**Kick-off: indoor delivery robot with a locker cabinet**

A group of city administrations is tendering for robots that carry post, small parcels and lunches between floors, so that porters stop walking single deliveries. We plan 300 a year.

**The work**
- Six deliveries a trip, each locked away from the others. Each locker takes a parcel 320 x 220 x 110 mm and 5 kg; 30 kg in all.
- Locker openings between 380 and 1,220 mm above the floor, for seated users. Recipients identify themselves on a touch screen.
- A spilt 0.25 l cup stays in its locker, also on a ramp. Users will rest 5 kg parcels on the roof.
- 9 hours between charges.

**The buildings**
- 1.2 m/s on level stone and vinyl, sometimes wet from mopping. Ramps of 5 degrees, sills of 10 mm, lift gaps of 30 mm.
- Doors 700 mm wide, with 80 mm to spare on each side. It must turn round in a lift car 1,100 x 1,400 mm. The lifts are called by radio.
- No taller than 1,400 mm, no heavier than 90 kg empty.
- The docks are already installed: two sprung contacts on a low tongue, 60 mm apart and 66 mm above the floor, 10 N each, giving 29.6 V and 7 A.

**Safety**
- Fully loaded, it stops from full speed within 0.7 m on the level, wet or dry.
- It must notice people, glass partitions and open stairs.
- Emergency stops to ISO 13849-1, performance level d. A dead robot can be pushed aside by hand.

**Upkeep**
The tender asks that one technician with hand tools can change batteries and parts damaged in collisions on site.

**Our means**
We are a mid-sized equipment maker with machining, sheet metal, welding, coating, wiring and final assembly. Regular suppliers cover mouldings, formed and fabricated plastics, castings, extrusions, rubber, printed parts, circuit boards, drives, batteries and sensors.

## Design

I size everything for 120 kg: the 90 kg allowed empty plus 30 kg of parcels. That weighs 1,177 N. On a 5 degree ramp it pulls back with 103 N, and I allow 18 N for rolling. Starting there at 0.5 m/s2 adds 60 N, so a start takes 181 N and a steady climb 121 N.

**Which way the doors face**

The parcel is 220 wide and the robot must be narrow. With doors on the nose, a 440 wide cabinet loses about 30 to skins and 43 to a latch channel. That leaves two columns of 183, too narrow. One column of six would start at 447 above the floor and need at least 143 a row, ending at 1,305, out of a seated user's reach.

So the doors go on the long side, in two columns of three. The cabinet is 600 long and 440 deep, and the robot travels along its length. Each column is 262 wide inside and 393 deep, with floors at 447, 690 and 897. A 40 mm channel between the columns holds all six latches and the rising cables. The screen stands on the roof, tilted 50 degrees.

**Keeping weight on the driven wheels**

To turn in a lift the robot needs two driven wheels at mid-length, with castors at the corners. On a rigid frame this fails at the foot of a ramp. With castors 225 ahead and 235 behind, the nose rises 20 mm and the driven wheels hang 10 mm in the air.

Sprung driven wheels would follow the floor, but a spring's force doesn't grow with the load. Set for half of a 70 kg robot, it gives 343 N. On a wet floor with friction of 0.3 that grips with 103 N, less than the steady climb needs.

I choose a bogie on each side, carrying a driven wheel and a tail castor on a pivot 75 behind the wheel. The nose castors stay on the frame. The driven wheels then bear 225/300 x 160/235 = 51% of any centred weight: 600 N at the limit, and 180 N of wet grip. At the ramp's foot the bogie turns 3.8 degrees against the frame. Rubber buffers end its swing at 5.

The arm is 8 mm C45 plate, 42 wide, on an aluminium block with two PTFE-lined bushes. Each bogie's load acts about 49 mm outboard of its pivot, which on a 16 mm pin loads the outer bush to 5 MPa, well within the 140 or so that such a lining bears in slow movement.

**Wheels that leave room for the batteries**

The packs stand between the wheels. Between a side frame and a wheel's inner boss only 58 mm is left, and the bogie needs it, so a geared motor has no place. A hub motor inside each 170 mm wheel does.

A start on the ramp takes 181 N x 0.085 m / 2 = 7.7 N m a wheel, against 15 peak. The steady climb takes 5.1 against 7 rated. On a 10 mm sill each wheel's 300 N acts 40 mm from the edge: 12 N m. At 135 rpm the wheel runs at 1.2 m/s.

The axle is fixed and hollow, so the leads leave through it. Its 16 mm stub has flats 14 apart, clamped under the arm. With 300 N acting 36 mm outside the clamp it sees about 31 MPa. Two 6003 bearings sit in the covers. An 8 N m spring-applied brake sits inside the stator; the pair gives 188 N at the floor, enough to hold 103 N on the ramp.

**A load path in metal, a skin in plastic**

The floor pan is one 3 mm steel hat section. The packs stand in its trough and the nose castors bolt under its ledge. Four pillars and four spacers carry the cabinet straight down to the ledges.

The carcass is 1.5 mm aluminium, laser cut, bent and riveted; steel of that gauge would weigh nearly three times as much. A 3 mm post doubles each side wall where the door hinges sit.

At 300 a year I don't want steel moulds for covers 600 mm long. Skirts, bezel, rear cover and neck are vacuum formed ABS with 3 degrees of draft. Roof and sides are one flat sheet, bent hot. Three beams lie 1 mm under the roof and take a parcel set on it.

Each locker has a formed tray, 20 deep inside, that lifts out. It holds about 1.8 litres level. On a 5 degree ramp the liquid forms a wedge 229 long and 20 deep over 375 mm, about 0.86 l.

**Seeing, touching, stopping**

Two laser scanners at diagonal corners look out 248 above the floor, through dark windows and an open slot. They miss glass, so eight sonars and a depth camera back them up. Four sensors in the neck look 25 degrees down and see the floor about 700 ahead of the castors.

Steel tube guards at both ends carry contact edges. Their 12 mm of overtravel suits only a crawl, so the scanners must slow the robot first. Two stop buttons feed a two-channel safety relay. A held button releases the brakes, from a small standby pack if need be.

**Power and cables**

Two 25.6 V, 18 Ah packs store 922 Wh; nine hours at 85 W take 765. Each weighs 4.5 kg and plugs in blind. The skirt and bogies block the way from the side, so a pack comes up through a bottom locker. The opening there is 225 high and the pack, with its handle, 200.

The charging strips are 38 long, which forgives a sideways error at the dock. They are dead unless a charger feeds them. Motor cables hang in a loop for the bogie's travel. Nine cables part from the cabinet at one 26-pole plug.

**Building and opening it**

The base frame is welded and coated, then gets its electrics, bogies, hub wheels and castors. The deck closes it, and the covers follow. The cabinet is built as a unit with its guards and bolted on with four M8 screws. Packs, doors, hood, back wall and screen come last. In service, a guard comes off with six screws from below, after its contact edge's lead is disconnected at the 26-pole plug. A pack needs its tray, lid and hatch removed first.

**Check against the brief**

- Lockers: met. The tightest, the top row, passes 117 high over the tray's rim and 249 wide between hinge and divider. Openings lie between 447 and 1,040. Each locker has its own door and latch, so the six deliveries are locked apart.
- Payload, 5 kg a locker and 30 kg in all: carried in the drive and brake sums; shelves to be load tested.
- Spill: met at rest and at steady speed, with 0.86 l on the ramp while the robot points straight up or down it. Aslant, a tray 12 deep would hold 12 x 12 x 12 / (3 x 0.0875 x 0.0875) mm3 = 0.08 l, less than the cup; 20 deep, it holds about 0.35. A start on the ramp, a turn there or a quick stop can slop some over the tray's rim; to be tested, and until then the computer doesn't turn the robot on a ramp. A 2 m/s2 stop down the ramp leaves 20 x 20 / (2 x 0.29) x 375 mm3 = 0.26 l, where 12 deep would leave 0.09. That is barely a cup, and with the liquid settled; its first surge against the wall is to be tested.
- Roof parcel: met on the beams, where 49 N in the middle of a 460 mm one gives 5.6 N m and about 4 MPa, and the sheet yields at about 190; the skin between them is to be tested.
- Speed and ramp: met by torque, but missed for now in use: stopping on wet floors holds it to 1.1 m/s, and the robot may not drive down a ramp yet, loaded or empty. A full-load start at 0.5 m/s2 on a wet ramp needs all the grip there is, so on ramps the computer starts it at 0.2, which takes 121 + 24 = 145 N of the 180.
- Sills: within the motors' peak torque, to be tested on dry floors. At a crawl the driven wheels need a friction of 40/75 = 0.53 at the edge, and the tail castors about 260 N of push, so a wet 10 mm sill is missed unless taken with some speed. So the computer takes every sill nose first, since the robot backs at 0.3 m/s at the most, and at 0.45 or more, enough to lift 120 kg by 10 mm. Impact losses are to be tested, and so is a sill at a ramp's foot, where 0.3 is the limit too.
- Lift gap: met when crossed straight; an 80 mm castor then dips 3 mm. Turned along the gap, a 25 mm tread could drop in, so the tail castors have 32, like the nose's, and screws 54 apart, which pass beside the wider fork. Over a 30 mm gap this leaves 1 mm a side, on rounded edges, so the computer doesn't turn the robot there until both pairs of castors are tried along one.
- Doors: met. The robot is 475 wide over its stop buttons, which leaves at least 109 a side.
- Lift car: met. It is 728 long over the contact edges and turns within 820.
- Height: met, 1,247.
- Mass: 70 kg estimated, to be weighed.
- Running time: not shown, since the 85 W depends on how much of the day it drives. The units' ratings add up to 67 W standing; driving on the level adds 26 for the brakes and 18 x 1.2 = 22 for rolling. That makes 115 W, or 1,035 Wh in nine hours, before losses. The share of driving, the losses and the packs' ageing have to be worked out before release; if they take more than the packs hold, these must grow.
- Dock: met on position, with the strips 60 apart and 66 above the floor; docking to be tested.
- Stopping: met by calculation on dry floors. At 120 kg the motors, braking at 2 m/s2, need 0.36 m, plus 0.12 for a 0.1 s delay; if the power fails, the brakes alone need 0.46 m plus the same delay. To be tested on wet stone, where there is no real margin: with the centre of mass about 0.49 m up, braking shifts some 210 N from the bogies to the nose castors, the driven wheels grip with about 150 N, and the stop takes 0.69 m. From 1.1 m/s it takes 0.59. The robot can't tell a wet floor, so the computer holds it to 1.1 on every floor until tests allow more. Winning back the missing 0.1 m/s takes a tyre with more wet grip, whose rubber has yet to be found and tried on wet stone and vinyl. Down a dry ramp the brakes alone need 1.0 m from full speed, beyond what the floor sensors see. On a wet ramp the slope's pull leaves less than 50 N of that grip to stop with. Empty, pull and grip shrink alike with the weight, and from 1.1 m/s it would still run 1.1 x 1.1 / (2 x 47/120) = 1.5 m. So the computer keeps the robot, loaded or empty, from driving down one until wet grip is tested. Any ramp may be wet, so until then this bars them all. After that it still goes down at 0.3 m/s at the most, where 47 N stop it in 0.12 m, plus 0.03 for the delay.
- People, glass and stairs: covered by sensors, to be tested.
- Lift calls and identification: a 5G router and the touch screen are fitted; to be tested in each building.
- Performance level d: the relay is rated for it; the whole chain is to be validated.
- Pushing by hand, and service by one technician: provided for, to be tried, except for the top cover, the neck and the two scanner windows, whose screws lie behind the top cover's rim. These come off only once the cabinet is lifted away. Its weight has to be worked out, and if one person can't lift it, the top cover and the neck must be split or a hoist supplied.

The narrow base has a price. Empty, a steady sideways push at the roof of 687 N x 0.15 m / 1.09 m = 95 N tips it. Falling, it could crush someone, so standing safely among people is missed until it has a wider footing and ballast, within the 540 mm that the doors allow and the 90 kg. Where the footing goes beside the wheels and skirts, and how heavy the ballast is, has to be worked out. At the very most they raise that push to 883 N x 0.27 m / 1.09 m = 219 N; whether it then stands up to people's pushes is to be tested. The model that follows has neither this nor the tyre with more wet grip; its release waits for both. About 50 N toward the tail, at the roof, rocks it back on to the bogies' buffers. A wider footing doesn't cure that, so it stays open until I know how much of the ballast must sit at the nose. People should push a dead robot low down. How hard an open door may be leaned on is also still to be tested.

design.py (build123d, millimetres) builds the pieces and their assembly, and ends with product, the parts list, where each made piece names the folder of its shop programs. Its other words: bodies: what moves as one, the first standing still; joins: how the copies of a body hold; joints: a tree, each at 0 in the pose drawn; stops: copies that meet at the end of a range; rolls: how it runs on the floor; cables: drawn only; order: each copy with the way it comes from, and how far; show: about six seconds of the product at work; along: threaded on before the wire is fixed; carries: the load of its use; yearly: how many are made in a year; spec: the ratings, loads, sizes and flows of such a product; drives: what moves each axis; tools: tool points with their payload; tolerances: datums, sizes and fits that matter, by piece. Part 1 of 5:

FILE: design.py
"""Indoor delivery robot: a six-door locker cabinet on a two-wheel drive base. It travels along x, nose at -x; the doors face -y."""

import functools
import math

from build123d import *


# Stock: sheet gauges with their inside bend radii, plastic sheet, tube, screw clearances
LINER, BRACKET, PLATE, BAR = 1.52, 2.28, 3.04, 7.94
BEND_RADIUS = {LINER: 1.6, BRACKET: 2.5, PLATE: 4}
SKIN, COVER_GAP, GLUE_LINE = 3, 0.5, 0.15
TUBE_D, TUBE_WALL = 22.225, 1.5
CLEAR = {3: 3.4, 4: 4.5, 5: 5.5, 6: 6.6, 8: 9}
PITCH = {3: 0.5, 4: 0.7, 5: 0.8, 6: 1, 8: 1.25}
STANDOFF_D = {3: 4.2, 4: 7.1}
CLINCH = {3: (4.2, 6.3, 1.5), 4: (5.4, 7.9, 2), 5: (6.4, 8.7, 2), 6: (8.7, 11, 4)}  # self-clinching nuts: hole, body, height
WASHER_M8 = (16, 8.4, 1.6)  # ISO 7089: outside, bore, thickness
NUT_M8 = (8, 13, 6.8)  # ISO 4032: thread, flats, height
WAVE_WASHER = (9, 4.3, 0.5)  # DIN 137, pressed flat
RIVET_D, BIG_RIVET_D, RIVET_PLAY, PAINT_PLAY = 3.2, 4, 0.1, 0.2
GASKET_T, GASKET_FITTED = 2, 1.5  # closed-cell foam, free and squeezed

# Base frame
FLOOR_Z, FLOOR_Y = 54.5, 182
BULKHEAD_X, LEDGE_X, LEDGE_CORNER = 137, 288, 40
CASTOR_HEIGHT = 128
LEDGE_Z = CASTOR_HEIGHT + PLATE
FRAME_Y, FRAME_X, FRAME_FLANGE = 74, 286, 29
FRAME_TOP_X, FRAME_SHOULDER_Z = 224, 234  # above its shoulder it keeps out of the scanners' fields
FRAME_FACE = FRAME_Y + BRACKET
WINDOW_X, WINDOW_Z, WINDOW_W, WINDOW_H = 158, 216, 40, 84
LEDGE_HOLE_X, LEDGE_HOLE_Y, LEDGE_HOLE_D, PACK_LEAD_Z, DRAIN_D = 272, 56, 22, 228, 8
DECK_Z, DECK_FLANGE, DECK_SCREW_X = 278, 22, 205
PILLAR_X, PILLAR_Y, PILLAR_D, PILLAR_THREAD, PILLAR_FOOT_THREAD = 165, 130, 19.05, 20, 16
PILLAR_L = DECK_Z - PLATE - LEDGE_Z
DECK_TRUNK_X, DECK_TRUNK_Y, TRUNK_HOLE, DECK_UNIT_X, DECK_HOLE_Y, RISER_D = -40, 124, 40, 168, 45, 30

# Two battery packs, each under a bottom locker, through which it is lifted off its plug and out
BATTERY_X, BATTERY_W, BATTERY_L, BATTERY_H, BATTERY_LEAD_IN, BATTERY_PLAY = 79, 109, 144, 180, 5, 2
STRAP_L, STRAP_W, STRAP_H, STRAP_T = 90, 20, 20, 2
PLUG_X, PLUG_SIZE, PLUG_NOSE, PLUG_LEAD_IN, PLUG_FOOT, PLUG_SCREW_Y = -38, (32, 44, 16), (20, 26, 14), 3, 68, 28
WELL_W, WELL_CORNER, HATCH_LAP, HATCH_L, HATCH_CORNER = BATTERY_W + 4, 6, 5, 200, 12
BATTERY_STOP_Y, BATTERY_STOP_L, BATTERY_STOP_H, STOP_LINING_L, LINING_L = 50, 34, 30, 26, 80
PAD_L, PAD_W, PAD_FREE_T, PAD_X = 120, 32, 52, 34
LINING_W, LINING_FREE_T, LINING_Z = 18, 3, FLOOR_Z + 15  # foam strips fill the play at a pack's sides and inner end
SERVICE_X, SERVICE_Y, SERVICE_LAP, SERVICE_LIP, PAN_OPENING_X, PAN_OPENING_Y = (23, 190), 146, 20, 12, 142, 102
LID_GAP, LID_SEAL_T = 1.5, 2.5  # between a service lid's lip and the divider, and the foam strip that shuts it

# Hub wheel, along its own z, outward from the middle of the tread
WHEEL_D, WHEEL_W, TRACK = 170, 50, 336
AXLE_Z = WHEEL_D / 2
RIM_D, RIM_HALF, RIM_BORE, RIM_STEP_BORE, RIM_THREAD = 140, 20, 122, 120, 9
COVER_T, COVER_PILOT, PILOT_PLAY, COVER_PCD, COVER_SCREW_COUNT = 5, 2.5, 0.05, 131, 6
BEARING_BORE, BEARING_D, BEARING_W, BEARING_Z, BEARING_RACE = 17, 35, 10, 17, 22.8  # 6003, clearance C3
SHAFT_SEAT, HOUSING_SEAT = BEARING_BORE - 0.01, BEARING_D - 0.02  # g6 on the axle, which stands still; N7 in the covers, which turn
SEAT_END = BEARING_Z + BEARING_W
PRELOAD_D, PRELOAD_BORE, PRELOAD_T, PRELOAD_H = 22, 17.2, 0.25, 0.9  # the wave washer that takes up the bearings' end play
SEAL_D, SEAL_W = 28, 6
BOSS_D, BOSS_FOOT_D, INNER_BOSS_Z, OUTER_BOSS_Z = 44, 50, -34, 31
DRIVER_D, DRIVER_FLATS, DRIVER_Z = 48, 42, 12.5  # the outer cover's square, on which the brake disc floats
STACK_HALF, STATOR_D, AIR_GAP = 11, 112.6, 0.7
SEAT_D, COLLAR_D, COLLAR_Z, STATOR_HUB_D, STATOR_HUB_Z, WEB_Z = 20, 22, -6, 36, 2, -2
COLLAR_FACE = PRELOAD_H - BEARING_Z
CIRCLIP_Z, CIRCLIP_T, GROOVE_D, GROOVE_W = 11, 1.2, 19, 1.3  # DIN 471
STUB_D, STUB_FLATS, STUB_Z, AXLE_END_Z = 16, 14, -36, -64
AXLE_BORE, LEAD_HOLE_D, LEAD_HOLE_Z, SLEEVE_BORE, SLEEVE_L = 8, 8, -11, 7, 8
KEY_W, KEY_L, KEY_Z, KEY_DEPTH = 6, 16, 2.4, 3.5  # DIN 6885
KEY_SEAT = KEY_W - 0.02  # P9
BRAKE_D, BRAKE_L, BRAKE_BORE, BRAKE_LEAD_Y, READER_Y = 76, 21, 52, 28, -28
BRAKE_DISC_D, BRAKE_DISC_Z, BRAKE_DISC_T, BRAKE_GAP = 66, 13, 3.5, 0.2  # the brake's maker sets the gap
MOTOR_CABLE_D, GLAND_L, RUBBER_GRIP = 7, 8, 0.3

# Suspension: on each side a bogie carries the drive wheel and the tail castor, so that the drive wheels bear over half of any weight
PIVOT_X, PIVOT_Z = 75, 70  # the pivot lies low, so that the wheel's thrust takes little of its load away
BOGIE_Z, BOGIE_W, BOGIE_FLARE_X, BOGIE_SWING = 102, 42, 148, 5
BOGIE_Y, BOGIE_TOP = TRACK / 2 + STUB_Z - BOGIE_W / 2, BOGIE_Z + BAR
CARRIER_L, CARRIER_W, CARRIER_H = 50, 28.575, 22.225
CARRIER_Y, CARRIER_Z = TRACK / 2 + STUB_Z - CARRIER_W / 2, BOGIE_Z - CARRIER_H
CLAMP_SCREW_X, CLAMP_SLOT, CLAMP_DEPTH = 16, 16.2, AXLE_Z + STUB_FLATS / 2 - CARRIER_Z
CAP_L, CAP_W, CAP_T, CAP_Z = 50, 25.4, 12.7, AXLE_Z - STUB_FLATS / 2
PIVOT_BLOCK_L, PIVOT_BLOCK_W, PIVOT_BLOCK_H, PIVOT_BLOCK_PITCH, PIVOT_BLOCK_THREAD = 44, 38.1, 44.45, (30, 24), 14
PIVOT_DROP = BOGIE_Z - PIVOT_Z
BUSH_BORE, BUSH_D, BUSH_L, BUSH_FLANGE_D, BUSH_FLANGE_T, BUSH_PRESS = 16, 18, 12, 24, 1, 0.04  # ISO 3547, in an H7 bore: the outer one bears 5 MPa at rest
PIN_D, PIN_L, PIN_BORE = BUSH_BORE - 0.03, 40.3, 8.5  # f7; its length leaves the bushes 0.2 of end play
CHEEK_R, CHEEK_FOOT_X, CHEEK_TOP, BOGIE_WINDOW = 13, 92, 90, (46, 22)
BUFFER_X, BUFFER_Y, BUFFER_D, BUFFER_BORE, BUFFER_H = 188, 150, 25, 11.6, 8
BUFFER_STUD_D, BUFFER_STUD_L, BUFFER_SLOT, BUFFER_WASHER = 12, 40, (27, 15), (25, 6.4, 1.5)

# Castors: wheel diameter, tread, trail, height, race diameter, fork sheet; then the plate's side and the pitch of its holes
CASTOR_X, CASTOR_Y, CASTOR_PLATE_T = 225, 135, 5  # the nose swivels: their wheels swing clear of the guard castors and the skirt's lip
TAIL_CASTOR_X, TAIL_CASTOR_Y = 235, 143
CASTOR, CASTOR_PLATE = (100, 32, 25, CASTOR_HEIGHT, 60, 2.5), (72, 56)
TAIL_CASTOR, TAIL_CASTOR_PLATE = (80, 32, 25, BOGIE_Z, 50, 2.5), (68, 54)  # its screws pass beside the wide fork
GUARD_CASTOR = (40, 14, 12, 60, 26, 1.5)

# Base covers
SKIRT_X, SKIRT_Y, SKIRT_CORNER, SKIRT_DRAFT = 304, 218, 70, 3
SKIRT_BOTTOM, SKIRT_TOP, SKIRT_SIDE_TOP, SKIRT_EDGE = FLOOR_Z - PLATE - SKIN, 235, 212, 8
ARCH_X, ARCH_Y, ARCH_Z, ARCH_RUN, ARCH_BLEND = 166, 62, 95, 42, 14
LIP_X, LIP_Y, LIP_CORNER = 285, 199, 56
TAB_X, TAB_W, TAB_Y = 112, 36, 152
BAND_T, BAND_BOTTOM, BAND_TOP, BAND_END_Y = 2, 172, 222, 140
LENS_Z, LENS_H, LENS_ARC, LENS_CORNER, LAMP_D = 201, 22, 50, 9, 12
SONAR_Z, SONAR_ANGLE, SONAR_D = 159, 25, 18
END_SONAR_Y = 120  # two at each end look along the way, between the guard's tubes, and find glass
STOP_X, SWITCH_X, BUTTON_Z, STOP_HOLE = 104, 152, 138, 22.5
SWITCH_W, SWITCH_H = 22, 28.5
VENT_L, VENT_W, REAR_VENT_L, CHARGE_SOCKET_D = 30, 5, 90, 16
WAIST_X, WAIST_Y, WAIST_CORNER, WAIST_BOTTOM, WAIST_TOP = 299, 213, 65, 208, 270
WAIST_SPLIT_X, WAIST_SPLIT_Y, WAIST_SCREW_Z = 173, 99, 263
LIGHT_X, LIGHT_Y, LIGHT_MARGIN, LIGHT_DROP, LIGHT_END = 236, 152, 8, 35, 34  # the light shelf's standoffs
LIGHT_TOP = DECK_Z - PLATE - LIGHT_DROP  # the scanners look through the slot between it and the top cover
LID_X, LID_Y, LID_CORNER, LID_BOTTOM, LID_TOP, LID_EDGE = 306, 220, 72, 258, 290, 22
FORM_DRAFT = 3
NECK_X, NECK_Y, NECK_CORNER, NECK_EDGE, NECK_BOTTOM = 237, 181, 64, 6, LID_TOP + 0.1
THROAT_L, THROAT_W, THROAT_CORNER = 400, 300, 30
CAMERA_Z, CAMERA_DEPTH, CAMERA_LENS_PITCH, CAMERA_LENS_HOLE = 335, 22, 25, 14

# Electrics in the base
BOX_X, BOX_L, BOX_W, BOX_H = 196, 110, 104, 36
SOCKET_ROWS = (-36, -8)
FOOT_T, FUSE_X, FUSE_W, FUSE_L, FUSE_H = 3, 269, 30, 102, 24
SAFETY_Y, SAFETY_W, SAFETY_L, SAFETY_H = -52, 45, 100, 70
STANDBY_Y, STANDBY_L, STANDBY_W, STANDBY_H = -126, 100, 34, 26
CHARGE_BOARD_X, CHARGE_BOARD_Y, CHARGE_BOARD_L, CHARGE_BOARD_W = 170, 25, 90, 56
DIODE_Y, GAP_PAD_L, GAP_PAD_W, GAP_PAD_T = 4, 70, 20, 9  # the pad takes the charge diodes' 5 W into the deck
CLIFF_X, CLIFF_Y, CLIFF_KNEE_Z, CLIFF_TILT, CLIFF_SPLAY = 212, 92, 323, 25, 12.5
CLIFF_WEB, CLIFF_FOOT, CLIFF_W, CLIFF_SCREW_Y = 10, 18, 62, 24
CLIFF_LIP, CLIFF_TAB_L, CLIFF_TAB_W, CLIFF_SEAT, CLIFF_H, CLIFF_PORT_D = 14, 26, 36, 15, 14, 16
RELAY_X, RELAY_Z, RELAY_SIZE, RELAY_H = 235, 162, 44, 40
POWER_BOARD_X, POWER_BOARD_Z, POWER_BOARD_L, POWER_BOARD_W = 232, 176, 90, 70
BOARD_T, BOARD_CORNER, BOARD_MARGIN, BOARD_STANDOFF = 1.6, 2, 5, 8
SCANNER_X, SCANNER_Y, SCANNER_Z, SCANNER_D = 245, 160, 199, 56  # at the scan plane, 248 high, the chassis stays between the two axes
SOCKET_H, SONAR_L, LAMP_L, TAPE_Z, STOP_DEPTH, STOP_TRAVEL, SWITCH_DEPTH = 6, 18, 12, 228, 44, 4, 20
NOSE_X, NOSE_W, NOSE_SCREW_X, NOSE_SCREW_Y, CONTACT_Z = 280, 78, 266, 25, 77
BLOCK_W, BLOCK_H, BLOCK_T, BLOCK_ROW = 100, 42, 19, 11  # its screws lie a row above its middle, the strips a row below
STRIP_Y, STRIP_L, STRIP_W, STRIP_T, STRIP_SINK, STRIP_SCREW_Y = 30, 38, 12.7, 6.35, 5.3, 13
TERMINAL_SLEEVE = (8, 4.5, 14)
STRIP_GROOVE = STRIP_W + 0.4

# Cabinet
CABINET_X, CABINET_Y, CABINET_BOTTOM, ROOF_Z, CABINET_CORNER = 300, 220, 350, 1090, 60
BEZEL_DEPTH, BEZEL_EDGE, HOOD_BOTTOM = 22, 8, 398
SIDE_SEAM_W, SIDE_SEAM_DEPTH = 1, 0.3
DOOR_X, DOOR_T, DOOR_GAP, DOOR_CORNER, DOOR_SWING, OPENING_X = 280.5, 17.5, 2.5, 42, 105, 283.5
DOOR_FACE = CABINET_Y + 1.5  # proud of the formed bezel, so that a door swings 1.5 clear of its lip
SEAMS = (437, 680, 887, 1069)
SIDE_SEAM_ZS = (SEAMS[0], ROOF_Z - CABINET_CORNER - SIDE_SEAM_W)
FASCIA_BOTTOM, FASCIA_LAP, SLOT_L, SLOT_H, SLOT_Z = 364, 4.5, 450, 18, 395
PAN_Z, PAN_Y, PAN_FLANGE, PAN_FRONT = 378, 195, 40, 56
SPACER_L, SPACER_FLATS, SPACER_STUD, SPIGOT_D, SPIGOT_L = PAN_Z - DECK_Z, 19.05, 18, 11, 2
STUD_RELIEF, STUD_RELIEF_D, SPACER_THREAD = 2.5, 6.2, 18

# Locker carcass
WALL_GAP, FIXING_W, FIXING_L, FIXING_Y, REAR_FIXING_Y, WALL_SPACER_D = 12, 32, 50, -189, 140, 12
WALL_OUT = CABINET_X - SKIN - WALL_GAP
WALL_IN, POST_OUT, FIXING_T = WALL_OUT - LINER, WALL_OUT + PLATE, WALL_GAP - PLATE
POST_W, POST_RUN_ON, POST_RIVET_YS = 75, 10, (-189, -174)  # the hinge posts
FRONT_Y, BACK_Y, CHANNEL_X = -201, 192, 20
DIVIDER_X = CHANNEL_X + LINER
LIP, RIVET_DROP, RIVET_PITCH = 18, 11, 140
LOCKER_Y, LOCKER_DEPTH = (FRONT_Y + BACK_Y) / 2, BACK_Y - FRONT_Y
LOCKER_FLOOR_Z, *SHELF_ZS = (seam + 10 for seam in SEAMS[:3])
CEILING_Z = 1040
DIVIDER_TABS = (-135, 50)
RISER_Y, LEAD_RISER_Y, PAN_TRUNK_X, PAN_TRUNK_Y = DECK_TRUNK_Y, -80, 85, 130
TRUNK_X, TRUNK_Z, TRUNK_THREAD, TRUNK_PLUG_END, TRUNK_SOCKET_END = 4, 308, 24, 48, -16
BEAM_L, BEAM_FLANGE, BEAM_YS, BEAM_HOLE_X, BEAM_HOLE_D = 460, 18, (-150, 84, 166), 40, 22
BEAM_H = ROOF_Z - SKIN - CEILING_Z - LINER - 1
HINGE_X, HINGE_Y, HINGE_H, HINGE_PIN, KNUCKLE_D, EYE_D, JAMB_T = CABINET_X - 11.5, 10.5 - CABINET_Y, 38, 4, 12, 8, 6
GOOSE_R, GOOSE_H, ARM_W, ARM_ANGLE = 18, 22, 4.5, 95
HINGE_SCREW, JAMB_L, LEAF_L, HINGE_BOSS_L, HEEL_T, DOOR_PANEL_T = 32, 60, 64, 40, 4, BRACKET  # from the pin; the long heels spread a push on the open door
HINGE_ZS = ((480, 640), (720, 848), (915, 1008))
LATCH_ZS, LATCH_L, LATCH_H, BOLT_TRAVEL = (560, 784, 960), 90, 60, 6
CORD_X, CORD_D, CORD_ZS = 14, 1.5, [z - 20 for z in LATCH_ZS]
CHANNEL_WINDOWS = list(zip((470, *(z + 15 for z in CORD_ZS)), (*(z - 15 for z in CORD_ZS), 1015)))
LATCH_X, LATCH_Y, BOLT_Y = 11, FRONT_Y + 2, 12
STRIKER_W, STRIKER_LEG, STRIKER_DROP = 15, 26, 0.5
DOOR_SEAL_L, DOOR_SEAL_W, DOOR_SEAL_T = 220, 5, 4.5
REAR_STOP_Z, RESET_Z, RELEASE_Z, SPEAKER_X, SPEAKER_Z = 990, 895, 850, -120, 408
TRAY_X, TRAY_Y, TRAY_SIZE, TRAY_OPENING, TRAY_PITCH = 168, -20, 168, 140, 152
LOCK_BOARD_L, LOCK_BOARD_W, ROUTER_W, ROUTER_H = 130, 80, 84, 24
SPILL_W, SPILL_L, SPILL_H, SPILL_T, SPILL_CORNER, SPILL_EDGE = 252, 380, 22, 1.9, 20, 5  # each locker's tray is 20 deep inside and holds 1.8 litres
SPILL_FOOT_X, SPILL_FOOT_Y, SPILL_FOOT_HOLE = 100, 120, 17
DIMPLE_D, DIMPLE_SLOPE, DIMPLE_BLEND_D, DIMPLE_H = 11, 55, 22, GASKET_FITTED + LINER

# Screen
SCREEN_W, SCREEN_H, SCREEN_CORNER, SCREEN_T, GLASS_T = 286, 182, 20, 22, 2
SCREEN_Y, SCREEN_Z, SCREEN_TILT = -190, 1108, 50
VESA = 75  # VESA MIS-D
STAND_W, STAND_FROM, STAND_APEX, STAND_SPACER_D, SCREEN_LEAD_Y = 120, 40, 160, 10, -94

# Guards
GUARD_X, GUARD_Y, GUARD_LOW, GUARD_HIGH, GUARD_BEND, GUARD_TOP_BEND = 335, 180, 108, 206, 32, 50
UPRIGHT_Y, RUNG_Z, COPE, COPE_D, CLOSER_L = -70, 295, 5.6, 22.5, 60
TUBE_X, RAIL_X, RAIL_W, RAIL_L = 250, 242, 48, 384
RAIL_SCREW_XS, RAIL_SCREW_YS = (250, 272), (-150, -40, 130)
GUARD_TOP = PAN_Z - BAR - TUBE_D / 2
BOSS_Y, CASTOR_BOSS_D, CASTOR_BOSS_L, BOSS_SPIGOT_D, BOSS_SPIGOT_L = 135, 19.05, 13, 12, 5
EDGE_W, EDGE_PROUD, EDGE_RISE, EDGE_LEAD_Y, EDGE_LEAD_D, EDGE_HOLE_X, EDGE_HOLE_D = 16, 18, 50, -95, 8, 228, 10

# Crimp ring terminal M4 and 16 mm push button, as sold
RING_TERMINAL_HOLE = 4.3  # hole in the ring
RING_TERMINAL_B = 8.5  # ring's outer diameter
RING_TERMINAL_T = 0.8  # ring thickness
RING_TERMINAL_F = 7.8  # from the stud's axis to the sleeve
RING_TERMINAL_H = 10.5  # sleeve length
RING_TERMINAL_BARREL = 4.0  # barrel's outer diameter; its bore is BARREL - 2 T
RING_TERMINAL_BARRELL = 4.8  # barrel length
RING_TERMINAL_SLEEVE = 4.9  # sleeve diameter before crimping
PANEL_PUSH_BUTTON_BARREL = 16  # barrel thread, major diameter
PANEL_PUSH_BUTTON_HEAD = 18  # head diameter
PANEL_PUSH_BUTTON_HEAD_H = 2  # head height
PANEL_PUSH_BUTTON_BUTTON = 12  # button diameter
PANEL_PUSH_BUTTON_RAISE = 0.3  # how far the button stands above the head
PANEL_PUSH_BUTTON_TRAVEL = 2.5  # button travel
PANEL_PUSH_BUTTON_THREAD_L = 15  # threaded length behind the panel's front
PANEL_PUSH_BUTTON_DEPTH = 26  # depth behind the panel's front, without the tabs
PANEL_PUSH_BUTTON_TABS = [[-4.0, 0], [0, 0], [4.0, 0]]  # tabs' places, x and y
PANEL_PUSH_BUTTON_TAB_L = 7  # tab length
PANEL_PUSH_BUTTON_NUT = 18  # nut across flats
PANEL_PUSH_BUTTON_PANEL = 2  # panel thickness for which the nut is drawn
PANEL_PUSH_BUTTON_RING = []  # diameter of the light ring, on lit sizes

UP, DOWN, FORE, AFT, NEAR, FAR = (0, 0, 1), (0, 0, -1), (-1, 0, 0), (1, 0, 0), (0, -1, 0), (0, 1, 0)
BOTH = (-1, 1)
ON_FACE = (Align.CENTER, Align.CENTER, Align.MIN)
UNDER_FACE = (Align.CENTER, Align.CENTER, Align.MAX)


# ---- Modelling helpers

def facing(point, way):
    """A place at point whose z looks along way and whose x lies level."""
    level = Vector(UP).cross(Vector(way))
    return Plane(point, level if level.length > 0.01 else AFT, way).location


def z_of(place):
    return Plane(place).z_dir


def pair(places):
    """The places, and the same turned half round the robot."""
    return [*places, *(Rot(0, 0, 180) * place for place in places)]


def grid(place, x, y):
    return [place * Pos(i * x / 2, j * y / 2) for i in BOTH for j in BOTH]


def holes(places, d, reach=8):
    with Locations(*places):
        Cylinder(d / 2, 2 * reach, mode=Mode.SUBTRACT)


def block(x0, x1, y0, y1, z0, z1, mode=Mode.ADD):
    with Locations(((x0 + x1) / 2, (y0 + y1) / 2, (z0 + z1) / 2)):
        Box(abs(x1 - x0), abs(y1 - y0), abs(z1 - z0), mode=mode)


def disc(d, z0, z1, mode=Mode.ADD):
    with Locations((0, 0, (z0 + z1) / 2)):
        Cylinder(d / 2, abs(z1 - z0), mode=mode)


def outline(corners):
    """A sketch through corners (x, y) or (x, y, radius)."""
    with BuildSketch() as sketch:
        Polygon(*(corner[:2] for corner in corners), align=None)
        for x, y, radius in (corner for corner in corners if len(corner) == 3):
            fillet(sketch.vertices().sort_by_distance((x, y, 0))[0], radius)
    return sketch.sketch


def turned(profile):
    """Revolves a half section of (diameter, z) corners about z."""
    revolve(Plane.XZ * outline([(d / 2, *rest) for d, *rest in profile]), Axis.Z)


def bent_section(points, t, r=None):
    """The section of a bent sheet: one face runs through points, and the sheet lies to their left."""
    r, points = r or BEND_RADIUS[t], [Vector(point) for point in points]
    ways = [(b - a).normalized() for a, b in zip(points, points[1:])]
    lefts = [Vector(-way.Y, way.X) for way in ways]
    start, end = points[0] + lefts[0] * t, points[-1] + lefts[-1] * t
    near, far = [(points[0].X, points[0].Y)], [(start.X, start.Y)]
    for point, a, b in zip(points[1:], lefts, lefts[1:]):
        mitre, turns_left = point + (a + b) * (t / (1 + a.dot(b))), a.cross(b).Z > 0
        near.append((point.X, point.Y, r + t if turns_left else r))
        far.append((mitre.X, mitre.Y, r if turns_left else r + t))
    return outline([*near, (points[-1].X, points[-1].Y), (end.X, end.Y), *far[::-1]])


def setback(t):
    return BEND_RADIUS[t] + t


def flange(start, end, out, up, height, t):
    """Bends a flange out and up from the edge start-end of a sheet's outer face; height counts from that face."""
    along, out = Vector(end) - Vector(start), Vector(out)
    plane = Plane(start, out, out.cross(Vector(up)))
    extrude(plane * bent_section([(-1, 0), (setback(t), 0), (setback(t), height)], t), along.length, dir=along.normalized())


def tray(centre, length, width, up, heights, t, corner=0.5):
    """A level sheet with its outer face through centre and flanges at -y, +x, +y and -x, which stop short of the corners."""
    centre, x, y = Vector(centre), length / 2 - setback(t), width / 2 - setback(t)
    with BuildSketch(Plane(centre)) as base:
        RectangleRounded(2 * x, 2 * y, corner - 1) if corner > 1 else Rectangle(2 * x, 2 * y)
    extrude(base.sketch, t, dir=up)
    for out, height in zip((NEAR, AFT, FAR, FORE), heights):
        middle = centre + Vector(out[0] * x, out[1] * y)
        half = Vector(out[1] * (x - corner), out[0] * (y - corner))
        flange(middle - half, middle + half, out, up, height, t)


def tub(plane, length, width, corner, depth, edge, inset=0.0, extra=0.0):
    """The drafted body of a formed cover with its rim on plane, inset under its outside and run on by extra past its rim."""
    grow = extra * math.tan(math.radians(FORM_DRAFT)) - inset
    with BuildPart() as body:
        with BuildSketch(plane.offset(-extra)):
            RectangleRounded(length + 2 * grow, width + 2 * grow, corner + grow)
        extrude(amount=extra + depth - inset, taper=FORM_DRAFT)
        fillet(body.edges().group_by(Axis(plane.origin, plane.z_dir))[-1], edge - inset)
    return body.part


def shell(form, t=SKIN):
    """Adds the formed skin of the tub with these sizes."""
    add(tub(*form))
    add(tub(*form, inset=t, extra=1), mode=Mode.SUBTRACT)


# ---- Places on the skirt's leaning wall

LEAN = math.radians(SKIRT_DRAFT)
SIDE_NORMAL, END_NORMAL = Vector(0, -math.cos(LEAN), -math.sin(LEAN)), Vector(math.cos(LEAN), 0, -math.sin(LEAN))


def skirt_back(z, inset=0.0):
    """How far the wall, inset under its outside, stands back from the skirt's rim at height z."""
    return (SKIRT_TOP - z) * math.tan(LEAN) + inset / math.cos(LEAN)


def on_side(x, z, side=-1):
    return facing((x, side * (SKIRT_Y - skirt_back(z)), z), (0, -side * SIDE_NORMAL.Y, SIDE_NORMAL.Z))


def on_end(end, y, z, inset=0.0):
    return facing((end * (SKIRT_X - skirt_back(z, inset)), y, z), (end * END_NORMAL.X, 0, END_NORMAL.Z))


def corner_centre(end, side, z):
    back = skirt_back(z, SKIRT_CORNER)
    return Vector(end * (SKIRT_X - back), side * (SKIRT_Y - back), z)


def on_corner(end, side, z, angle=45):
    """On a rounded corner, angle degrees round from the long side."""
    normal = (SIDE_NORMAL * math.cos(math.radians(angle)) + END_NORMAL * math.sin(math.radians(angle))).normalized()
    normal = Vector(end * normal.X, -side * normal.Y, normal.Z)
    return facing(corner_centre(end, side, z) + normal * SKIRT_CORNER, normal)


# ---- Places of parts and their fasteners; z looks out of the work, and the door side comes first

CORNERS = [(-1, -1), (1, -1), (1, 1), (-1, 1)]
SIDES, HALVES = ("near", "far"), pair([Location()])
FLOOR_UNDER = FLOOR_Z - PLATE

WHEELS = pair([Pos(0, -TRACK / 2, AXLE_Z) * Rot(90, 0, 0)])
COVER_HOLES = [Rot(0, 0, 360 / COVER_SCREW_COUNT * k) * Pos(COVER_PCD / 2, 0) for k in range(COVER_SCREW_COUNT)]
READER_HOLES = [Pos(x, READER_Y, COLLAR_Z - 10) * Rot(180, 0, 0) for x in (-8, 8)]
COVER_SCREWS = [wheel * Rot(turn, 0, 0) * Pos(0, 0, RIM_HALF + COVER_T) * hole for wheel in WHEELS for turn in (180, 0) for hole in COVER_HOLES]
LEAD_SLEEVES = [wheel * facing((0, COLLAR_D / 2 - SLEEVE_L, LEAD_HOLE_Z), FAR) for wheel in WHEELS]
BEARINGS = [wheel * Pos(0, 0, z) for wheel in WHEELS for z in (-BEARING_Z - BEARING_W, BEARING_Z)]
CARRIERS = [Pos(0, side * CARRIER_Y, CARRIER_Z) for side in BOTH]
CLAMP_SCREWS = [facing((end * CLAMP_SCREW_X, side * CARRIER_Y, CAP_Z - CAP_T), DOWN) for side in BOTH for end in BOTH]
BOGIES = [Pos(0, 0, BOGIE_Z + BAR / 2) * Rot(turn, 0, 0) for turn in (0, 180)]  # one arm, turned over for the far side
PIVOTS = [facing((PIVOT_X, side * BOGIE_Y, PIVOT_Z), (0, side, 0)) for side in BOTH]
PIVOT_BLOCKS = [Pos(pivot.position) for pivot in PIVOTS]
PIVOT_BLOCK_HOLES = grid(Pos(0, 0, PIVOT_DROP), *PIVOT_BLOCK_PITCH)
PIVOT_BLOCK_SCREWS = [place * hole * Pos(0, 0, BAR) for place in PIVOT_BLOCKS for hole in PIVOT_BLOCK_HOLES]
BUSHES = [pivot * Rot(turn, 0, 0) * Pos(0, 0, PIVOT_BLOCK_W / 2) for pivot in PIVOTS for turn in (0, 180)]
PIVOT_SCREWS, PIVOT_NUTS = ([pivot * Rot(turn, 0, 0) * Pos(0, 0, PIN_L / 2 + PLATE) for pivot in PIVOTS] for turn in (0, 180))
CHEEKS = [Pos(0, side * BOGIE_Y + way * (PIN_L + PLATE) / 2) for side in BOTH for way in BOTH]
BUFFER_STUDS = [Pos(BUFFER_X, side * BUFFER_Y, BOGIE_TOP) for side in BOTH]
BUFFERS = [stud * Pos(0, 0, z) for stud in BUFFER_STUDS for z in (0, BUFFER_STUD_L - BUFFER_H)]  # under the ledge, and over it
BUFFER_WASHERS = [stud * Pos(0, 0, BUFFER_STUD_L) for stud in BUFFER_STUDS]
BUFFER_SCREWS = [washer * Pos(0, 0, BUFFER_WASHER[2]) for washer in BUFFER_WASHERS]

CASTORS, TAIL_CASTORS = ([Pos(x, side * y, z) * Rot(0, 0, 90 * side) for side in BOTH] for x, y, z in ((-CASTOR_X, CASTOR_Y, CASTOR_HEIGHT), (TAIL_CASTOR_X, TAIL_CASTOR_Y, BOGIE_Z)))
NOSE_CASTOR_SCREWS, TAIL_CASTOR_SCREWS = ([hole for castor in castors for hole in grid(castor * facing((0, 0, -CASTOR_PLATE_T), DOWN), pitch, pitch)]
                                          for castors, (_, pitch) in ((CASTORS, CASTOR_PLATE), (TAIL_CASTORS, TAIL_CASTOR_PLATE)))
CASTOR_SCREWS = NOSE_CASTOR_SCREWS + TAIL_CASTOR_SCREWS
PILLARS = [Pos(end * PILLAR_X, side * PILLAR_Y, LEDGE_Z) for end, side in CORNERS]
PILLAR_SCREWS = [pillar * facing((0, 0, -PLATE), DOWN) for pillar in PILLARS]
SPACERS = [Pos(end * PILLAR_X, side * PILLAR_Y, DECK_Z) for end, side in CORNERS]
CABINET_SCREWS = [spacer * Pos(0, 0, SPACER_L + BRACKET) for spacer in SPACERS]
FRAME_SCREW_Y = FRAME_Y + 17
DECK_SCREWS = grid(Pos(0, 0, DECK_Z), 2 * DECK_SCREW_X, 2 * FRAME_SCREW_Y)
BATTERIES = pair([Pos(BATTERY_X, 0, FLOOR_Z)])  # tail, nose
BATTERY_PLUGS = [battery * Pos(PLUG_X, 0) for battery in BATTERIES]
PLUG_HOLES = [Pos(0, side * PLUG_SCREW_Y, FOOT_T) for side in BOTH]
PLUG_SCREWS = [plug * hole for plug in BATTERY_PLUGS for hole in PLUG_HOLES]
BATTERY_STOPS = [Pos(0, side * BATTERY_STOP_Y) for side in BOTH]
HATCH_Z, SERVICE_Z = DECK_Z + GASKET_FITTED, LOCKER_FLOOR_Z + GASKET_FITTED
HATCH_SCREWS = pair([Pos(BATTERY_X, side * FRAME_SCREW_Y, HATCH_Z + PLATE) for side in BOTH])
SERVICE_SCREWS = pair([Pos(x, side * (SERVICE_Y + SERVICE_LAP / 2), SERVICE_Z + LINER) for x in (45, 175) for side in BOTH])
CLIFF_BRACKETS = pair([Pos(CLIFF_X, side * CLIFF_Y) * Rot(0, 0, side * CLIFF_SPLAY) for side in BOTH])
CLIFF_FOOT_HOLES = [Pos(0, side * CLIFF_SCREW_Y) for side in BOTH]
NECK_SCREWS, DECK_STANDOFFS = ([bracket * hole * Pos(0, 0, z) for bracket in CLIFF_BRACKETS for hole in CLIFF_FOOT_HOLES] for z in (NECK_BOTTOM + SKIN + LINER, DECK_Z - 3))
PACK_LEAD_HOLES = pair([facing((0, -FRAME_FACE, PACK_LEAD_Z), NEAR)])
FRAME_WINDOWS = pair([facing((end * WINDOW_X, -FRAME_FACE, WINDOW_Z), NEAR) for end in BOTH])
LEDGE_HOLE = Pos(-LEDGE_HOLE_X, LEDGE_HOLE_Y, LEDGE_Z)
DECK_HOLES = pair([Pos(DECK_UNIT_X, DECK_HOLE_Y, DECK_Z)])
TRUNK_GROMMETS = [Pos(DECK_TRUNK_X, DECK_TRUNK_Y, DECK_Z), Pos(PAN_TRUNK_X, PAN_TRUNK_Y, PAN_Z + BRACKET)]

BOXES = pair([Pos(-BOX_X, 0, LEDGE_Z)])  # computer, motor driver
BOX_HOLES = grid(Pos(0, 0, FOOT_T), BOX_L - 26, BOX_W + 14)
BOX_SCREWS = [box * hole for box in BOXES for hole in BOX_HOLES]
FUSE = Pos(FUSE_X, 0, LEDGE_Z)
FUSE_HOLES = [Pos(0, side * (FUSE_L / 2 + 7), FOOT_T) for side in BOTH]
FUSE_SCREWS = [FUSE * hole for hole in FUSE_HOLES]
SAFETY, STANDBY = Pos(DECK_UNIT_X, SAFETY_Y, DECK_Z), Pos(0, STANDBY_Y, DECK_Z)
SAFETY_HOLES = [Pos(0, side * (SAFETY_L / 2 + 7), FOOT_T) for side in BOTH]
STANDBY_HOLES = [Pos(side * (STANDBY_L / 2 + 7), 0, FOOT_T) for side in BOTH]
DECK_UNIT_SCREWS = [SAFETY * hole for hole in SAFETY_HOLES] + [STANDBY * hole for hole in STANDBY_HOLES]
CHARGE_BOARD = Pos(-CHARGE_BOARD_X, CHARGE_BOARD_Y, DECK_Z + BOARD_STANDOFF) * Rot(0, 0, 90)
CHARGE_BOARD_HOLES = grid(Location(), CHARGE_BOARD_L - 2 * BOARD_MARGIN, CHARGE_BOARD_W - 2 * BOARD_MARGIN)
CHARGE_STANDOFFS = [CHARGE_BOARD * hole * Pos(0, 0, -BOARD_STANDOFF) for hole in CHARGE_BOARD_HOLES]
NOSE_SCREWS = [facing((-NOSE_SCREW_X, side * NOSE_SCREW_Y, CASTOR_HEIGHT - BRACKET), DOWN) for side in BOTH]
CLIFF_KNEE = Pos(-CLIFF_WEB, 0, CLIFF_KNEE_Z) * Rot(0, CLIFF_TILT, 0)  # x looks at the floor ahead, z runs up the bracket's tab
CLIFF_SEATING = CLIFF_KNEE * facing((LINER, 0, CLIFF_SEAT), AFT)
CLIFFS = [bracket * CLIFF_SEATING for bracket in CLIFF_BRACKETS]
CLIFF_HOLES = [Pos(side * 12, 0, FOOT_T) for side in BOTH]
CLIFF_SCREWS = [cliff * hole for cliff in CLIFFS for hole in CLIFF_HOLES]
RELAYS = pair([facing((-RELAY_X, -FRAME_FACE, RELAY_Z), NEAR)])  # inertial unit, contactor
RELAY_HOLES = [Pos(side * (RELAY_SIZE / 2 + 8), -12 * side, FOOT_T) for side in BOTH]
REGULATOR = facing((0, -FRAME_FACE, RELAY_Z), NEAR) * Rot(0, 0, 90)  # upright, so that its screws end between the packs
RELAY_SCREWS = [relay * hole for relay in (*RELAYS, REGULATOR) for hole in RELAY_HOLES]
PANELS = pair([facing((POWER_BOARD_X, -FRAME_FACE, POWER_BOARD_Z), NEAR)])  # power board, converter
PANEL_HOLES = grid(Location(), POWER_BOARD_L - 2 * BOARD_MARGIN, POWER_BOARD_W - 2 * BOARD_MARGIN)
POWER_BOARD = PANELS[0] * Pos(0, 0, BOARD_STANDOFF)
CONVERTER_SCREWS = [PANELS[1] * hole * Pos(0, 0, FOOT_T) for hole in PANEL_HOLES]
PANEL_STANDOFFS = [PANELS[0] * hole for hole in PANEL_HOLES]
SCANNERS = pair([Pos(-SCANNER_X, -SCANNER_Y, SCANNER_Z)])
SCANNER_HOLES = [Pos(side * 18, 0) for side in BOTH]
SCANNER_SCREWS = [scanner * hole * facing((0, 0, -BRACKET), DOWN) for scanner in SCANNERS for hole in SCANNER_HOLES]
SCANNER_BRACKET_SCREWS = pair([facing((-SCANNER_X + side * 15, -FRAME_FACE - BRACKET, SCANNER_Z + 22), NEAR) for side in BOTH])
CONTACT_BLOCK = facing((-NOSE_X, 0, CONTACT_Z), FORE)
STRIPS = [CONTACT_BLOCK * Pos(side * STRIP_Y, -BLOCK_ROW, BLOCK_T - STRIP_SINK) for side in BOTH]
STRIP_HOLES, TERMINAL_HOLES = ([Pos(side * (STRIP_Y + way * STRIP_SCREW_Y), -BLOCK_ROW) for side in BOTH] for way in BOTH)
BLOCK_HOLES = [Pos(side * NOSE_SCREW_Y, BLOCK_ROW) for side in BOTH]
TERMINAL_SLEEVES = [CONTACT_BLOCK * hole * Pos(0, 0, BLOCK_T - STRIP_SINK) * Rot(180, 0, 90 - 90 * side) for hole, side in zip(TERMINAL_HOLES, BOTH)]
LUGS = [sleeve * Pos(0, 0, TERMINAL_SLEEVE[2]) for sleeve in TERMINAL_SLEEVES]
STRIP_WASHERS = [CONTACT_BLOCK * hole * Rot(180, 0, 0) for hole in STRIP_HOLES] + [lug * Pos(0, 0, RING_TERMINAL_T) for lug in LUGS]
STRIP_SCREWS = [washer * Pos(0, 0, WAVE_WASHER[2]) for washer in STRIP_WASHERS]
BLOCK_SCREWS = [CONTACT_BLOCK * hole * facing((0, 0, -BRACKET), DOWN) for hole in BLOCK_HOLES]

SKIRT_FLOOR_SCREWS = [facing((end * TAB_X, side * (TAB_Y + 14), SKIRT_BOTTOM), DOWN) for end, side in CORNERS]
SKIRT_END_Z = 186
SKIRT_END_SCREWS = [on_end(end, side * FRAME_SCREW_Y, SKIRT_END_Z) for end, side in CORNERS]
LAMPS = [on_corner(end, side, LENS_Z) for end, side in CORNERS]
LENSES = [Plane(corner_centre(end, side, LENS_Z), z_of(lamp), corner_centre(end, side, 1) - corner_centre(end, side, 0)).location for lamp, (end, side) in zip(LAMPS, CORNERS)]
SONARS = [on_corner(end, side, SONAR_Z, SONAR_ANGLE) for end, side in CORNERS] + [on_end(end, side * END_SONAR_Y, SONAR_Z) for end, side in CORNERS]
STOPS = [on_side(STOP_X, BUTTON_Z), facing((0, CABINET_Y, REAR_STOP_Z), FAR)]
SWITCH = on_side(SWITCH_X, BUTTON_Z)
BUTTONS = [facing((0, CABINET_Y, z), FAR) for z in (RESET_Z, RELEASE_Z)]
CHARGE_SOCKET = on_side(-STOP_X, BUTTON_Z + 20, 1)
SWITCH_CUT_OUT = Plane.XZ.offset(SKIRT_Y) * Pos(SWITCH_X, BUTTON_Z) * RectangleRounded(SWITCH_W, SWITCH_H + 0.3, 2)
SKIRT_VENTS = [Plane.XZ.offset(-SKIRT_Y) * Pos(115 + 12 * k, 145) * SlotOverall(VENT_L, VENT_W, rotation=90) for k in range(6)]
LIGHT_HOLES = [Pos(x, y, LIGHT_TOP) for x, y in ((-140, -LIGHT_Y), (48, -LIGHT_Y), (LIGHT_X, -LIGHT_Y), (LIGHT_X, -46), (LIGHT_X, 60))]
LIGHT_STANDOFFS = pair(LIGHT_HOLES)
LIGHT_SCREWS = [standoff * facing((0, 0, -SKIN), DOWN) for standoff in LIGHT_STANDOFFS]
WINDOW_FIXINGS = [facing((-200, -WAIST_Y, WAIST_SCREW_Z), NEAR), facing((-WAIST_X, -120, WAIST_SCREW_Z), FORE)]
WAIST_SCREWS = pair(WINDOW_FIXINGS)
NECK_TOP, NECK_LEAN = PAN_Z - 1, math.radians(FORM_DRAFT)


def on_neck(end, y, z):
    return facing((end * (NECK_X - (NECK_TOP - z) * math.tan(NECK_LEAN)), y, z), (end * math.cos(NECK_LEAN), 0, -math.sin(NECK_LEAN)))


CAMERA = on_neck(-1, 0, CAMERA_Z)
CLIFF_BEAMS = [Plane(on_neck(1, 0, CAMERA_Z)).offset(-SKIN / 2).intersect(Axis(cliff.position, z_of(cliff))) for cliff in CLIFFS[:2]]  # where they cross the tail's wall
CLIFF_PORTS = pair([on_neck(1, beam.Y, beam.Z) for beam in CLIFF_BEAMS])
CAMERA_LENSES = [Pos(k * CAMERA_LENS_PITCH, 0) for k in (-1, 0, 1)]
CAMERA_HOLES = [Pos(side * 42, 0) for side in BOTH]

RAIL_SCREWS = pair([facing((x, y, PAN_Z - BAR), DOWN) for x in RAIL_SCREW_XS for y in RAIL_SCREW_YS])
CASTOR_BOSSES = pair([Pos(GUARD_X, side * BOSS_Y, GUARD_LOW - TUBE_D / 2 - CASTOR_BOSS_L) for side in BOTH])
BOSS_HOLES = [facing((GUARD_X, side * BOSS_Y, GUARD_LOW - TUBE_D / 2), DOWN) for side in BOTH]
EDGE_LEAD_HOLE = facing((GUARD_X + TUBE_D / 2, EDGE_LEAD_Y, GUARD_LOW), AFT)
GUARD_CASTORS = [boss * Rot(0, 0, turn) for boss, turn in zip(CASTOR_BOSSES, (-90, 90) * 2)]
EDGE_HOLES = pair([Pos(EDGE_HOLE_X, -GUARD_Y, PAN_Z + BRACKET)])
EDGE_SLEEVES, TUBE_BUSHES = pair([EDGE_LEAD_HOLE * Pos(0, 0, -3.8)]), pair([facing((TUBE_X, -GUARD_Y, GUARD_TOP), AFT)])
SPEAKER = facing((SPEAKER_X, BRACKET - PAN_Y, SPEAKER_Z), FAR)
SPEAKER_FLANGE = 2
SPEAKER_HOLES = grid(Pos(0, 0, SPEAKER_FLANGE), 32, 32)
SPEAKER_SCREWS = [SPEAKER * hole for hole in SPEAKER_HOLES]
TRUNK = facing((TRUNK_X, DECK_TRUNK_Y, TRUNK_Z), AFT)
TRUNK_RIVETS = [Pos(TRUNK_X + 16, DECK_TRUNK_Y + side * 12, DECK_Z + BRACKET) for side in BOTH]
SHELF_X = (DIVIDER_X + WALL_IN) / 2
SHELVES = [Pos(side * SHELF_X, LOCKER_Y, z) for side in BOTH for z in SHELF_ZS]
RIVET_YS = (LOCKER_Y - RIVET_PITCH, LOCKER_Y, LOCKER_Y + RIVET_PITCH)
DECK_RIVET_ZS = (LOCKER_FLOOR_Z - RIVET_DROP, CEILING_Z + RIVET_DROP)
SHELF_RIVETS = [facing((side * x, y, z - RIVET_DROP), (side * way, 0, 0)) for side in BOTH for x, way in ((CHANNEL_X, -1), (WALL_OUT, 1)) for z in SHELF_ZS for y in RIVET_YS[::2]]
WALL_RIVETS = [facing((side * WALL_OUT, y, z), (side, 0, 0)) for side in BOTH for z in DECK_RIVET_ZS for y in RIVET_YS]
DIVIDER_RIVETS = [facing((side * (DIVIDER_X - RIVET_DROP), y, z), way) for z, way in ((LOCKER_FLOOR_Z - LINER, DOWN), (CEILING_Z + LINER, UP)) for side in BOTH for y in DIVIDER_TABS]
POST_RIVETS = [facing((side * POST_OUT, y, z), (side, 0, 0)) for side in BOTH for z in (*DECK_RIVET_ZS, *(z - RIVET_DROP for z in SHELF_ZS)) for y in POST_RIVET_YS]
SPILL_TRAYS = [half * Pos(SHELF_X, 0, z) for half in HALVES[::-1] for z in (SERVICE_Z + LINER, *SHELF_ZS)]
SPILL_FEET = [Pos(SPILL_FOOT_X, side * SPILL_FOOT_Y) for side in BOTH]
BACK_RIVETS = [facing((side * SHELF_X + x, BACK_Y + LINER, z), FAR) for side in BOTH for x in (-100, 100) for z in (*DECK_RIVET_ZS, *(z - RIVET_DROP for z in SHELF_ZS))]
PAN_RIVETS = [facing((side * (WALL_OUT + BRACKET), y, PAN_Z + 25), (side, 0, 0)) for side in BOTH for y in (-165, -55, 55, 165)]
PEDESTAL_X, PEDESTAL_FOOT, PEDESTAL_Y, PEDESTAL_L = 62, 24, -14, 76
PEDESTAL_RIVETS = [hole * Rot(180, 0, 0) for hole in grid(Pos(0, PEDESTAL_Y, CEILING_Z), 2 * PEDESTAL_X + PEDESTAL_FOOT + 2, PEDESTAL_L - 26)]
STAND_SCREWS = grid(Pos(0, PEDESTAL_Y, ROOF_Z + PLATE), 84, 32)
BEAMS = [Pos(0, y, CEILING_Z + LINER) * Rot(0, 0, turn) for y, turn in zip(BEAM_YS, (180, 180, 0))]
BEAM_RIVET_HOLES = [facing((x, 10, -LINER), DOWN) for x in (-200, -70, 70, 200)]
BEAM_RIVETS = [beam * hole for beam in BEAMS for hole in BEAM_RIVET_HOLES]
BEAM_HOLES = [facing((side * BEAM_HOLE_X, 0, BEAM_H / 2), NEAR) for side in BOTH]

FIXINGS = [facing((side * POST_OUT, y, z), (-side, 0, 0)) * Rot(0, 0, 90 - 90 * side) for side in BOTH for y, zs in ((FIXING_Y, LATCH_ZS), (REAR_FIXING_Y, LATCH_ZS[::2])) for z in zs]
WALL_SPACERS = [fixing for fixing in FIXINGS if fixing.position.Y > 0]  # the rear blocks pass over the posts as the hood slides on
ROOF_BLOCKS = [facing((x, FIXING_Y, ROOF_Z - SKIN - FIXING_T), DOWN) * Rot(0, 0, 90) for x in (-160, 0, 160)]
CORD_HOLES = [facing((side * CORD_X, BACK_Y + LINER, z), FAR) for side in BOTH for z in CORD_ZS]
REAR_SCREWS = [facing((side * x, CABINET_Y, z), FAR) for side in BOTH for x, z in ((230, 480), (230, 730), (230, 980), (45, REAR_STOP_Z))]
TRAYS = [Pos(side * TRAY_X, TRAY_Y, CEILING_Z - LINER) * Rot(0, 0, turn) for side, turn in ((1, 0), (-1, 90))]  # lock board, router
TRAY_HOLES = grid(facing((0, 0, 0), DOWN), TRAY_PITCH, TRAY_PITCH)
TRAY_SCREWS = [place * hole for place in TRAYS for hole in TRAY_HOLES]
LOCK_BOARD, ROUTER = (Pos(place.position) * Pos(0, 0, BOARD_STANDOFF) for place in TRAYS)
LOCK_BOARD_HOLES = grid(Location(), LOCK_BOARD_L - 2 * BOARD_MARGIN, LOCK_BOARD_W - 2 * BOARD_MARGIN)
ROUTER_HOLES = grid(Location(), LOCK_BOARD_W - 2 * BOARD_MARGIN, LOCK_BOARD_L - 2 * BOARD_MARGIN)
TRAY_STANDOFFS = [place * hole for place in TRAYS for hole in LOCK_BOARD_HOLES]
BOARD_SCREWS = [part * hole * Pos(0, 0, BOARD_T) for part, pattern in ((POWER_BOARD, PANEL_HOLES), (LOCK_BOARD, LOCK_BOARD_HOLES), (ROUTER, ROUTER_HOLES), (CHARGE_BOARD, CHARGE_BOARD_HOLES)) for hole in pattern]
ANTENNAS = [facing((end * 180, side * 125, ROOF_Z - SKIN), DOWN) for end, side in CORNERS]

DOORS = [(side, row) for side in BOTH for row in range(3)]


def door_place(side, x, y, z):
    """On a right door; the left doors take the same parts upside down."""
    return Pos(side * x, y, z) * Rot(0, 90 - 90 * side, 0)


DOOR_BACK = DOOR_T - DOOR_FACE
HINGES = [door_place(side, HINGE_X, HINGE_Y, z) for side, row in DOORS for z in HINGE_ZS[row]]
LEAF_HOLES = [facing((-HINGE_SCREW, DOOR_BACK - HINGE_Y, z), FAR) for z in (-12, 12)]
JAMB_HOLES = [facing((WALL_IN - HINGE_X, HINGE_SCREW, z), FORE) for z in (-12, 12)]
LEAF_SCREWS = [hinge * hole for hinge in HINGES for hole in LEAF_HOLES]
JAMB_SCREWS = [hinge * hole for hinge in HINGES for hole in JAMB_HOLES]
LATCHES = [Pos(side * LATCH_X, LATCH_Y, LATCH_ZS[row]) for side, row in DOORS]
LATCH_HOLES = [Pos(0, 45, z) for z in (-20, 20)]
LATCH_SCREWS = [latch * hole * facing((side * (DIVIDER_X - LATCH_X), 0, 0), (side, 0, 0)) for latch, (side, _) in zip(LATCHES, DOORS) for hole in LATCH_HOLES]
STRIKER_HOLES = [facing((0, DOOR_BACK - LATCH_Y + LINER, z), FAR) for z in (7.5, 19)]
STRIKER_RIVETS = [latch * hole for latch in LATCHES for hole in STRIKER_HOLES]
SEALS = [facing((side * 140, DOOR_BACK, z), FAR) for side, row in DOORS for z in (SEAMS[row] + 4.5, min(SEAMS[row + 1] - 4.5, CEILING_Z + 11))]
SCREEN = Pos(0, SCREEN_Y, SCREEN_Z) * Rot(SCREEN_TILT, 0, 0) * Pos(0, SCREEN_H / 2)
VESA_HOLES = grid(Pos(0, 0, -SCREEN_T), VESA, VESA)
VESA_SCREWS = [SCREEN * hole * Pos(0, 0, -PLATE) * Rot(180, 0, 0) for hole in VESA_HOLES]

# Self-clinching nuts: the thread, the sheet, its screws, and what these pass through before the nut
CLINCHED = [
    (3, "Side frame", PANEL_STANDOFFS, BRACKET), (3, "Side frame", CONVERTER_SCREWS, FOOT_T + BRACKET),
    (4, "Side frame", RELAY_SCREWS, FOOT_T + BRACKET), (4, "Side frame", SCANNER_BRACKET_SCREWS, 2 * BRACKET), (4, "Side frame", SKIRT_END_SCREWS, SKIN + BRACKET),
    (5, "Side frame", DECK_SCREWS, PLATE + BRACKET), (5, "Side frame", HATCH_SCREWS, 2 * PLATE + GASKET_FITTED + BRACKET),
    (4, "Floor pan", BOX_SCREWS + FUSE_SCREWS + PLUG_SCREWS, FOOT_T + PLATE), (4, "Floor pan", NOSE_SCREWS, BRACKET + PLATE), (4, "Floor pan", SKIRT_FLOOR_SCREWS, SKIN + PLATE),
    (6, "Floor pan", NOSE_CASTOR_SCREWS, CASTOR_PLATE_T + PLATE), (3, "Deck", WAIST_SCREWS, SKIN + PLATE), (3, "Cabinet pan", SPEAKER_SCREWS, SPEAKER_FLANGE + BRACKET),
    (3, "Deck", CHARGE_STANDOFFS, PLATE), (4, "Deck", DECK_UNIT_SCREWS, FOOT_T + PLATE), (4, "Deck", LIGHT_SCREWS, SKIN + LIGHT_DROP + PLATE),
    (3, "Cliff bracket", CLIFF_SCREWS, FOOT_T + LINER), (6, "Cabinet pan", RAIL_SCREWS, BAR + BRACKET), (4, "Locker floor", SERVICE_SCREWS, 2 * LINER + GASKET_FITTED),
    (4, "Ceiling", TRAY_SCREWS, 2 * LINER), (5, "Pedestal", STAND_SCREWS, PLATE + SKIN + BRACKET),
]
NUTS = {d: [(sheet, place * facing((0, 0, -grip), DOWN)) for size, sheet, screws, grip in CLINCHED if size == d for place in screws] for d in CLINCH}


def nut_holes(sheet):
    for d, nuts in NUTS.items():
        for place in (place for name, place in nuts if name == sheet):
            holes([place], CLINCH[d][0], 4)


# Sockets on the three boards, from each board's middle
POWER_SOCKETS = {
    "battery": (-24, 24), "converter": (-11, 24), "regulator": (2, 24), "control": (20, 24),
    **{name: (-36, 12 - 8 * k) for k, name in enumerate(("safety", "standby", "release", "brakes"))},
    **{name: (12 * k - 24, -24) for k, name in enumerate(("contactor", "strip 1", "strip 2", "head lamps", "tail lamps"))},
}
LOCK_SOCKETS = {**{f"latch {k + 1}": (16 * k - 40, -32) for k in range(6)}, "supply": (-44, 28), "router": (-28, 28), "screen": (-12, 28), "bus": (40, 28)}
CHARGE_SOCKETS = {"dock": (-24, 21), "cord": (24, 21), "battery": (0, -21), "sense": (-24, -21)}


# ---- Base frame

def make_floor_pan():
    """A hat section: the batteries stand in its trough, the castors run under its ledges, and the bogies pass through its tail bulkhead."""
    with BuildPart() as pan:
        right = [(BULKHEAD_X, FLOOR_UNDER), (BULKHEAD_X, CASTOR_HEIGHT), (LEDGE_X, CASTOR_HEIGHT)]
        extrude(Plane.XZ * bent_section([(-x, z) for x, z in right[::-1]] + right, PLATE), FLOOR_Y, both=True)
        tips = pan.edges().filter_by(Axis.Z).group_by(Axis.X)
        fillet(tips[0] + tips[-1], LEDGE_CORNER)
        wheel_x, wheel_y, clamp_x, clamp_y = WHEEL_D / 2 + 4, TRACK / 2 + INNER_BOSS_Z - 2, 28, CARRIER_Y - 16
        bay = [(clamp_x, clamp_y, 4), (clamp_x, wheel_y), (wheel_x, wheel_y, 6), (wheel_x, FLOOR_Y + 1)]
        for half in HALVES:
            extrude(half * Pos(0, 0, FLOOR_UNDER) * outline(bay + [(-x, *rest) for x, *rest in bay[::-1]]), PLATE, mode=Mode.SUBTRACT)
        with BuildSketch(Plane.YZ.offset(BULKHEAD_X)):
            with Locations(*((side * BOGIE_Y, BOGIE_Z + BAR / 2) for side in BOTH)):
                RectangleRounded(*BOGIE_WINDOW, 2)
        extrude(amount=-PLATE, mode=Mode.SUBTRACT)
        with BuildSketch(Plane.XY.offset(LEDGE_Z)):  # the buffers' studs swing in these
            with Locations(*((BUFFER_X, side * BUFFER_Y) for side in BOTH)):
                SlotOverall(*BUFFER_SLOT)
        extrude(amount=-PLATE, mode=Mode.SUBTRACT)
        holes(PILLAR_SCREWS, CLEAR[6])
        holes([LEDGE_HOLE], LEDGE_HOLE_D)
        holes([Pos(0, 0, FLOOR_Z)], DRAIN_D)
        nut_holes("Floor pan")
    return pan.part
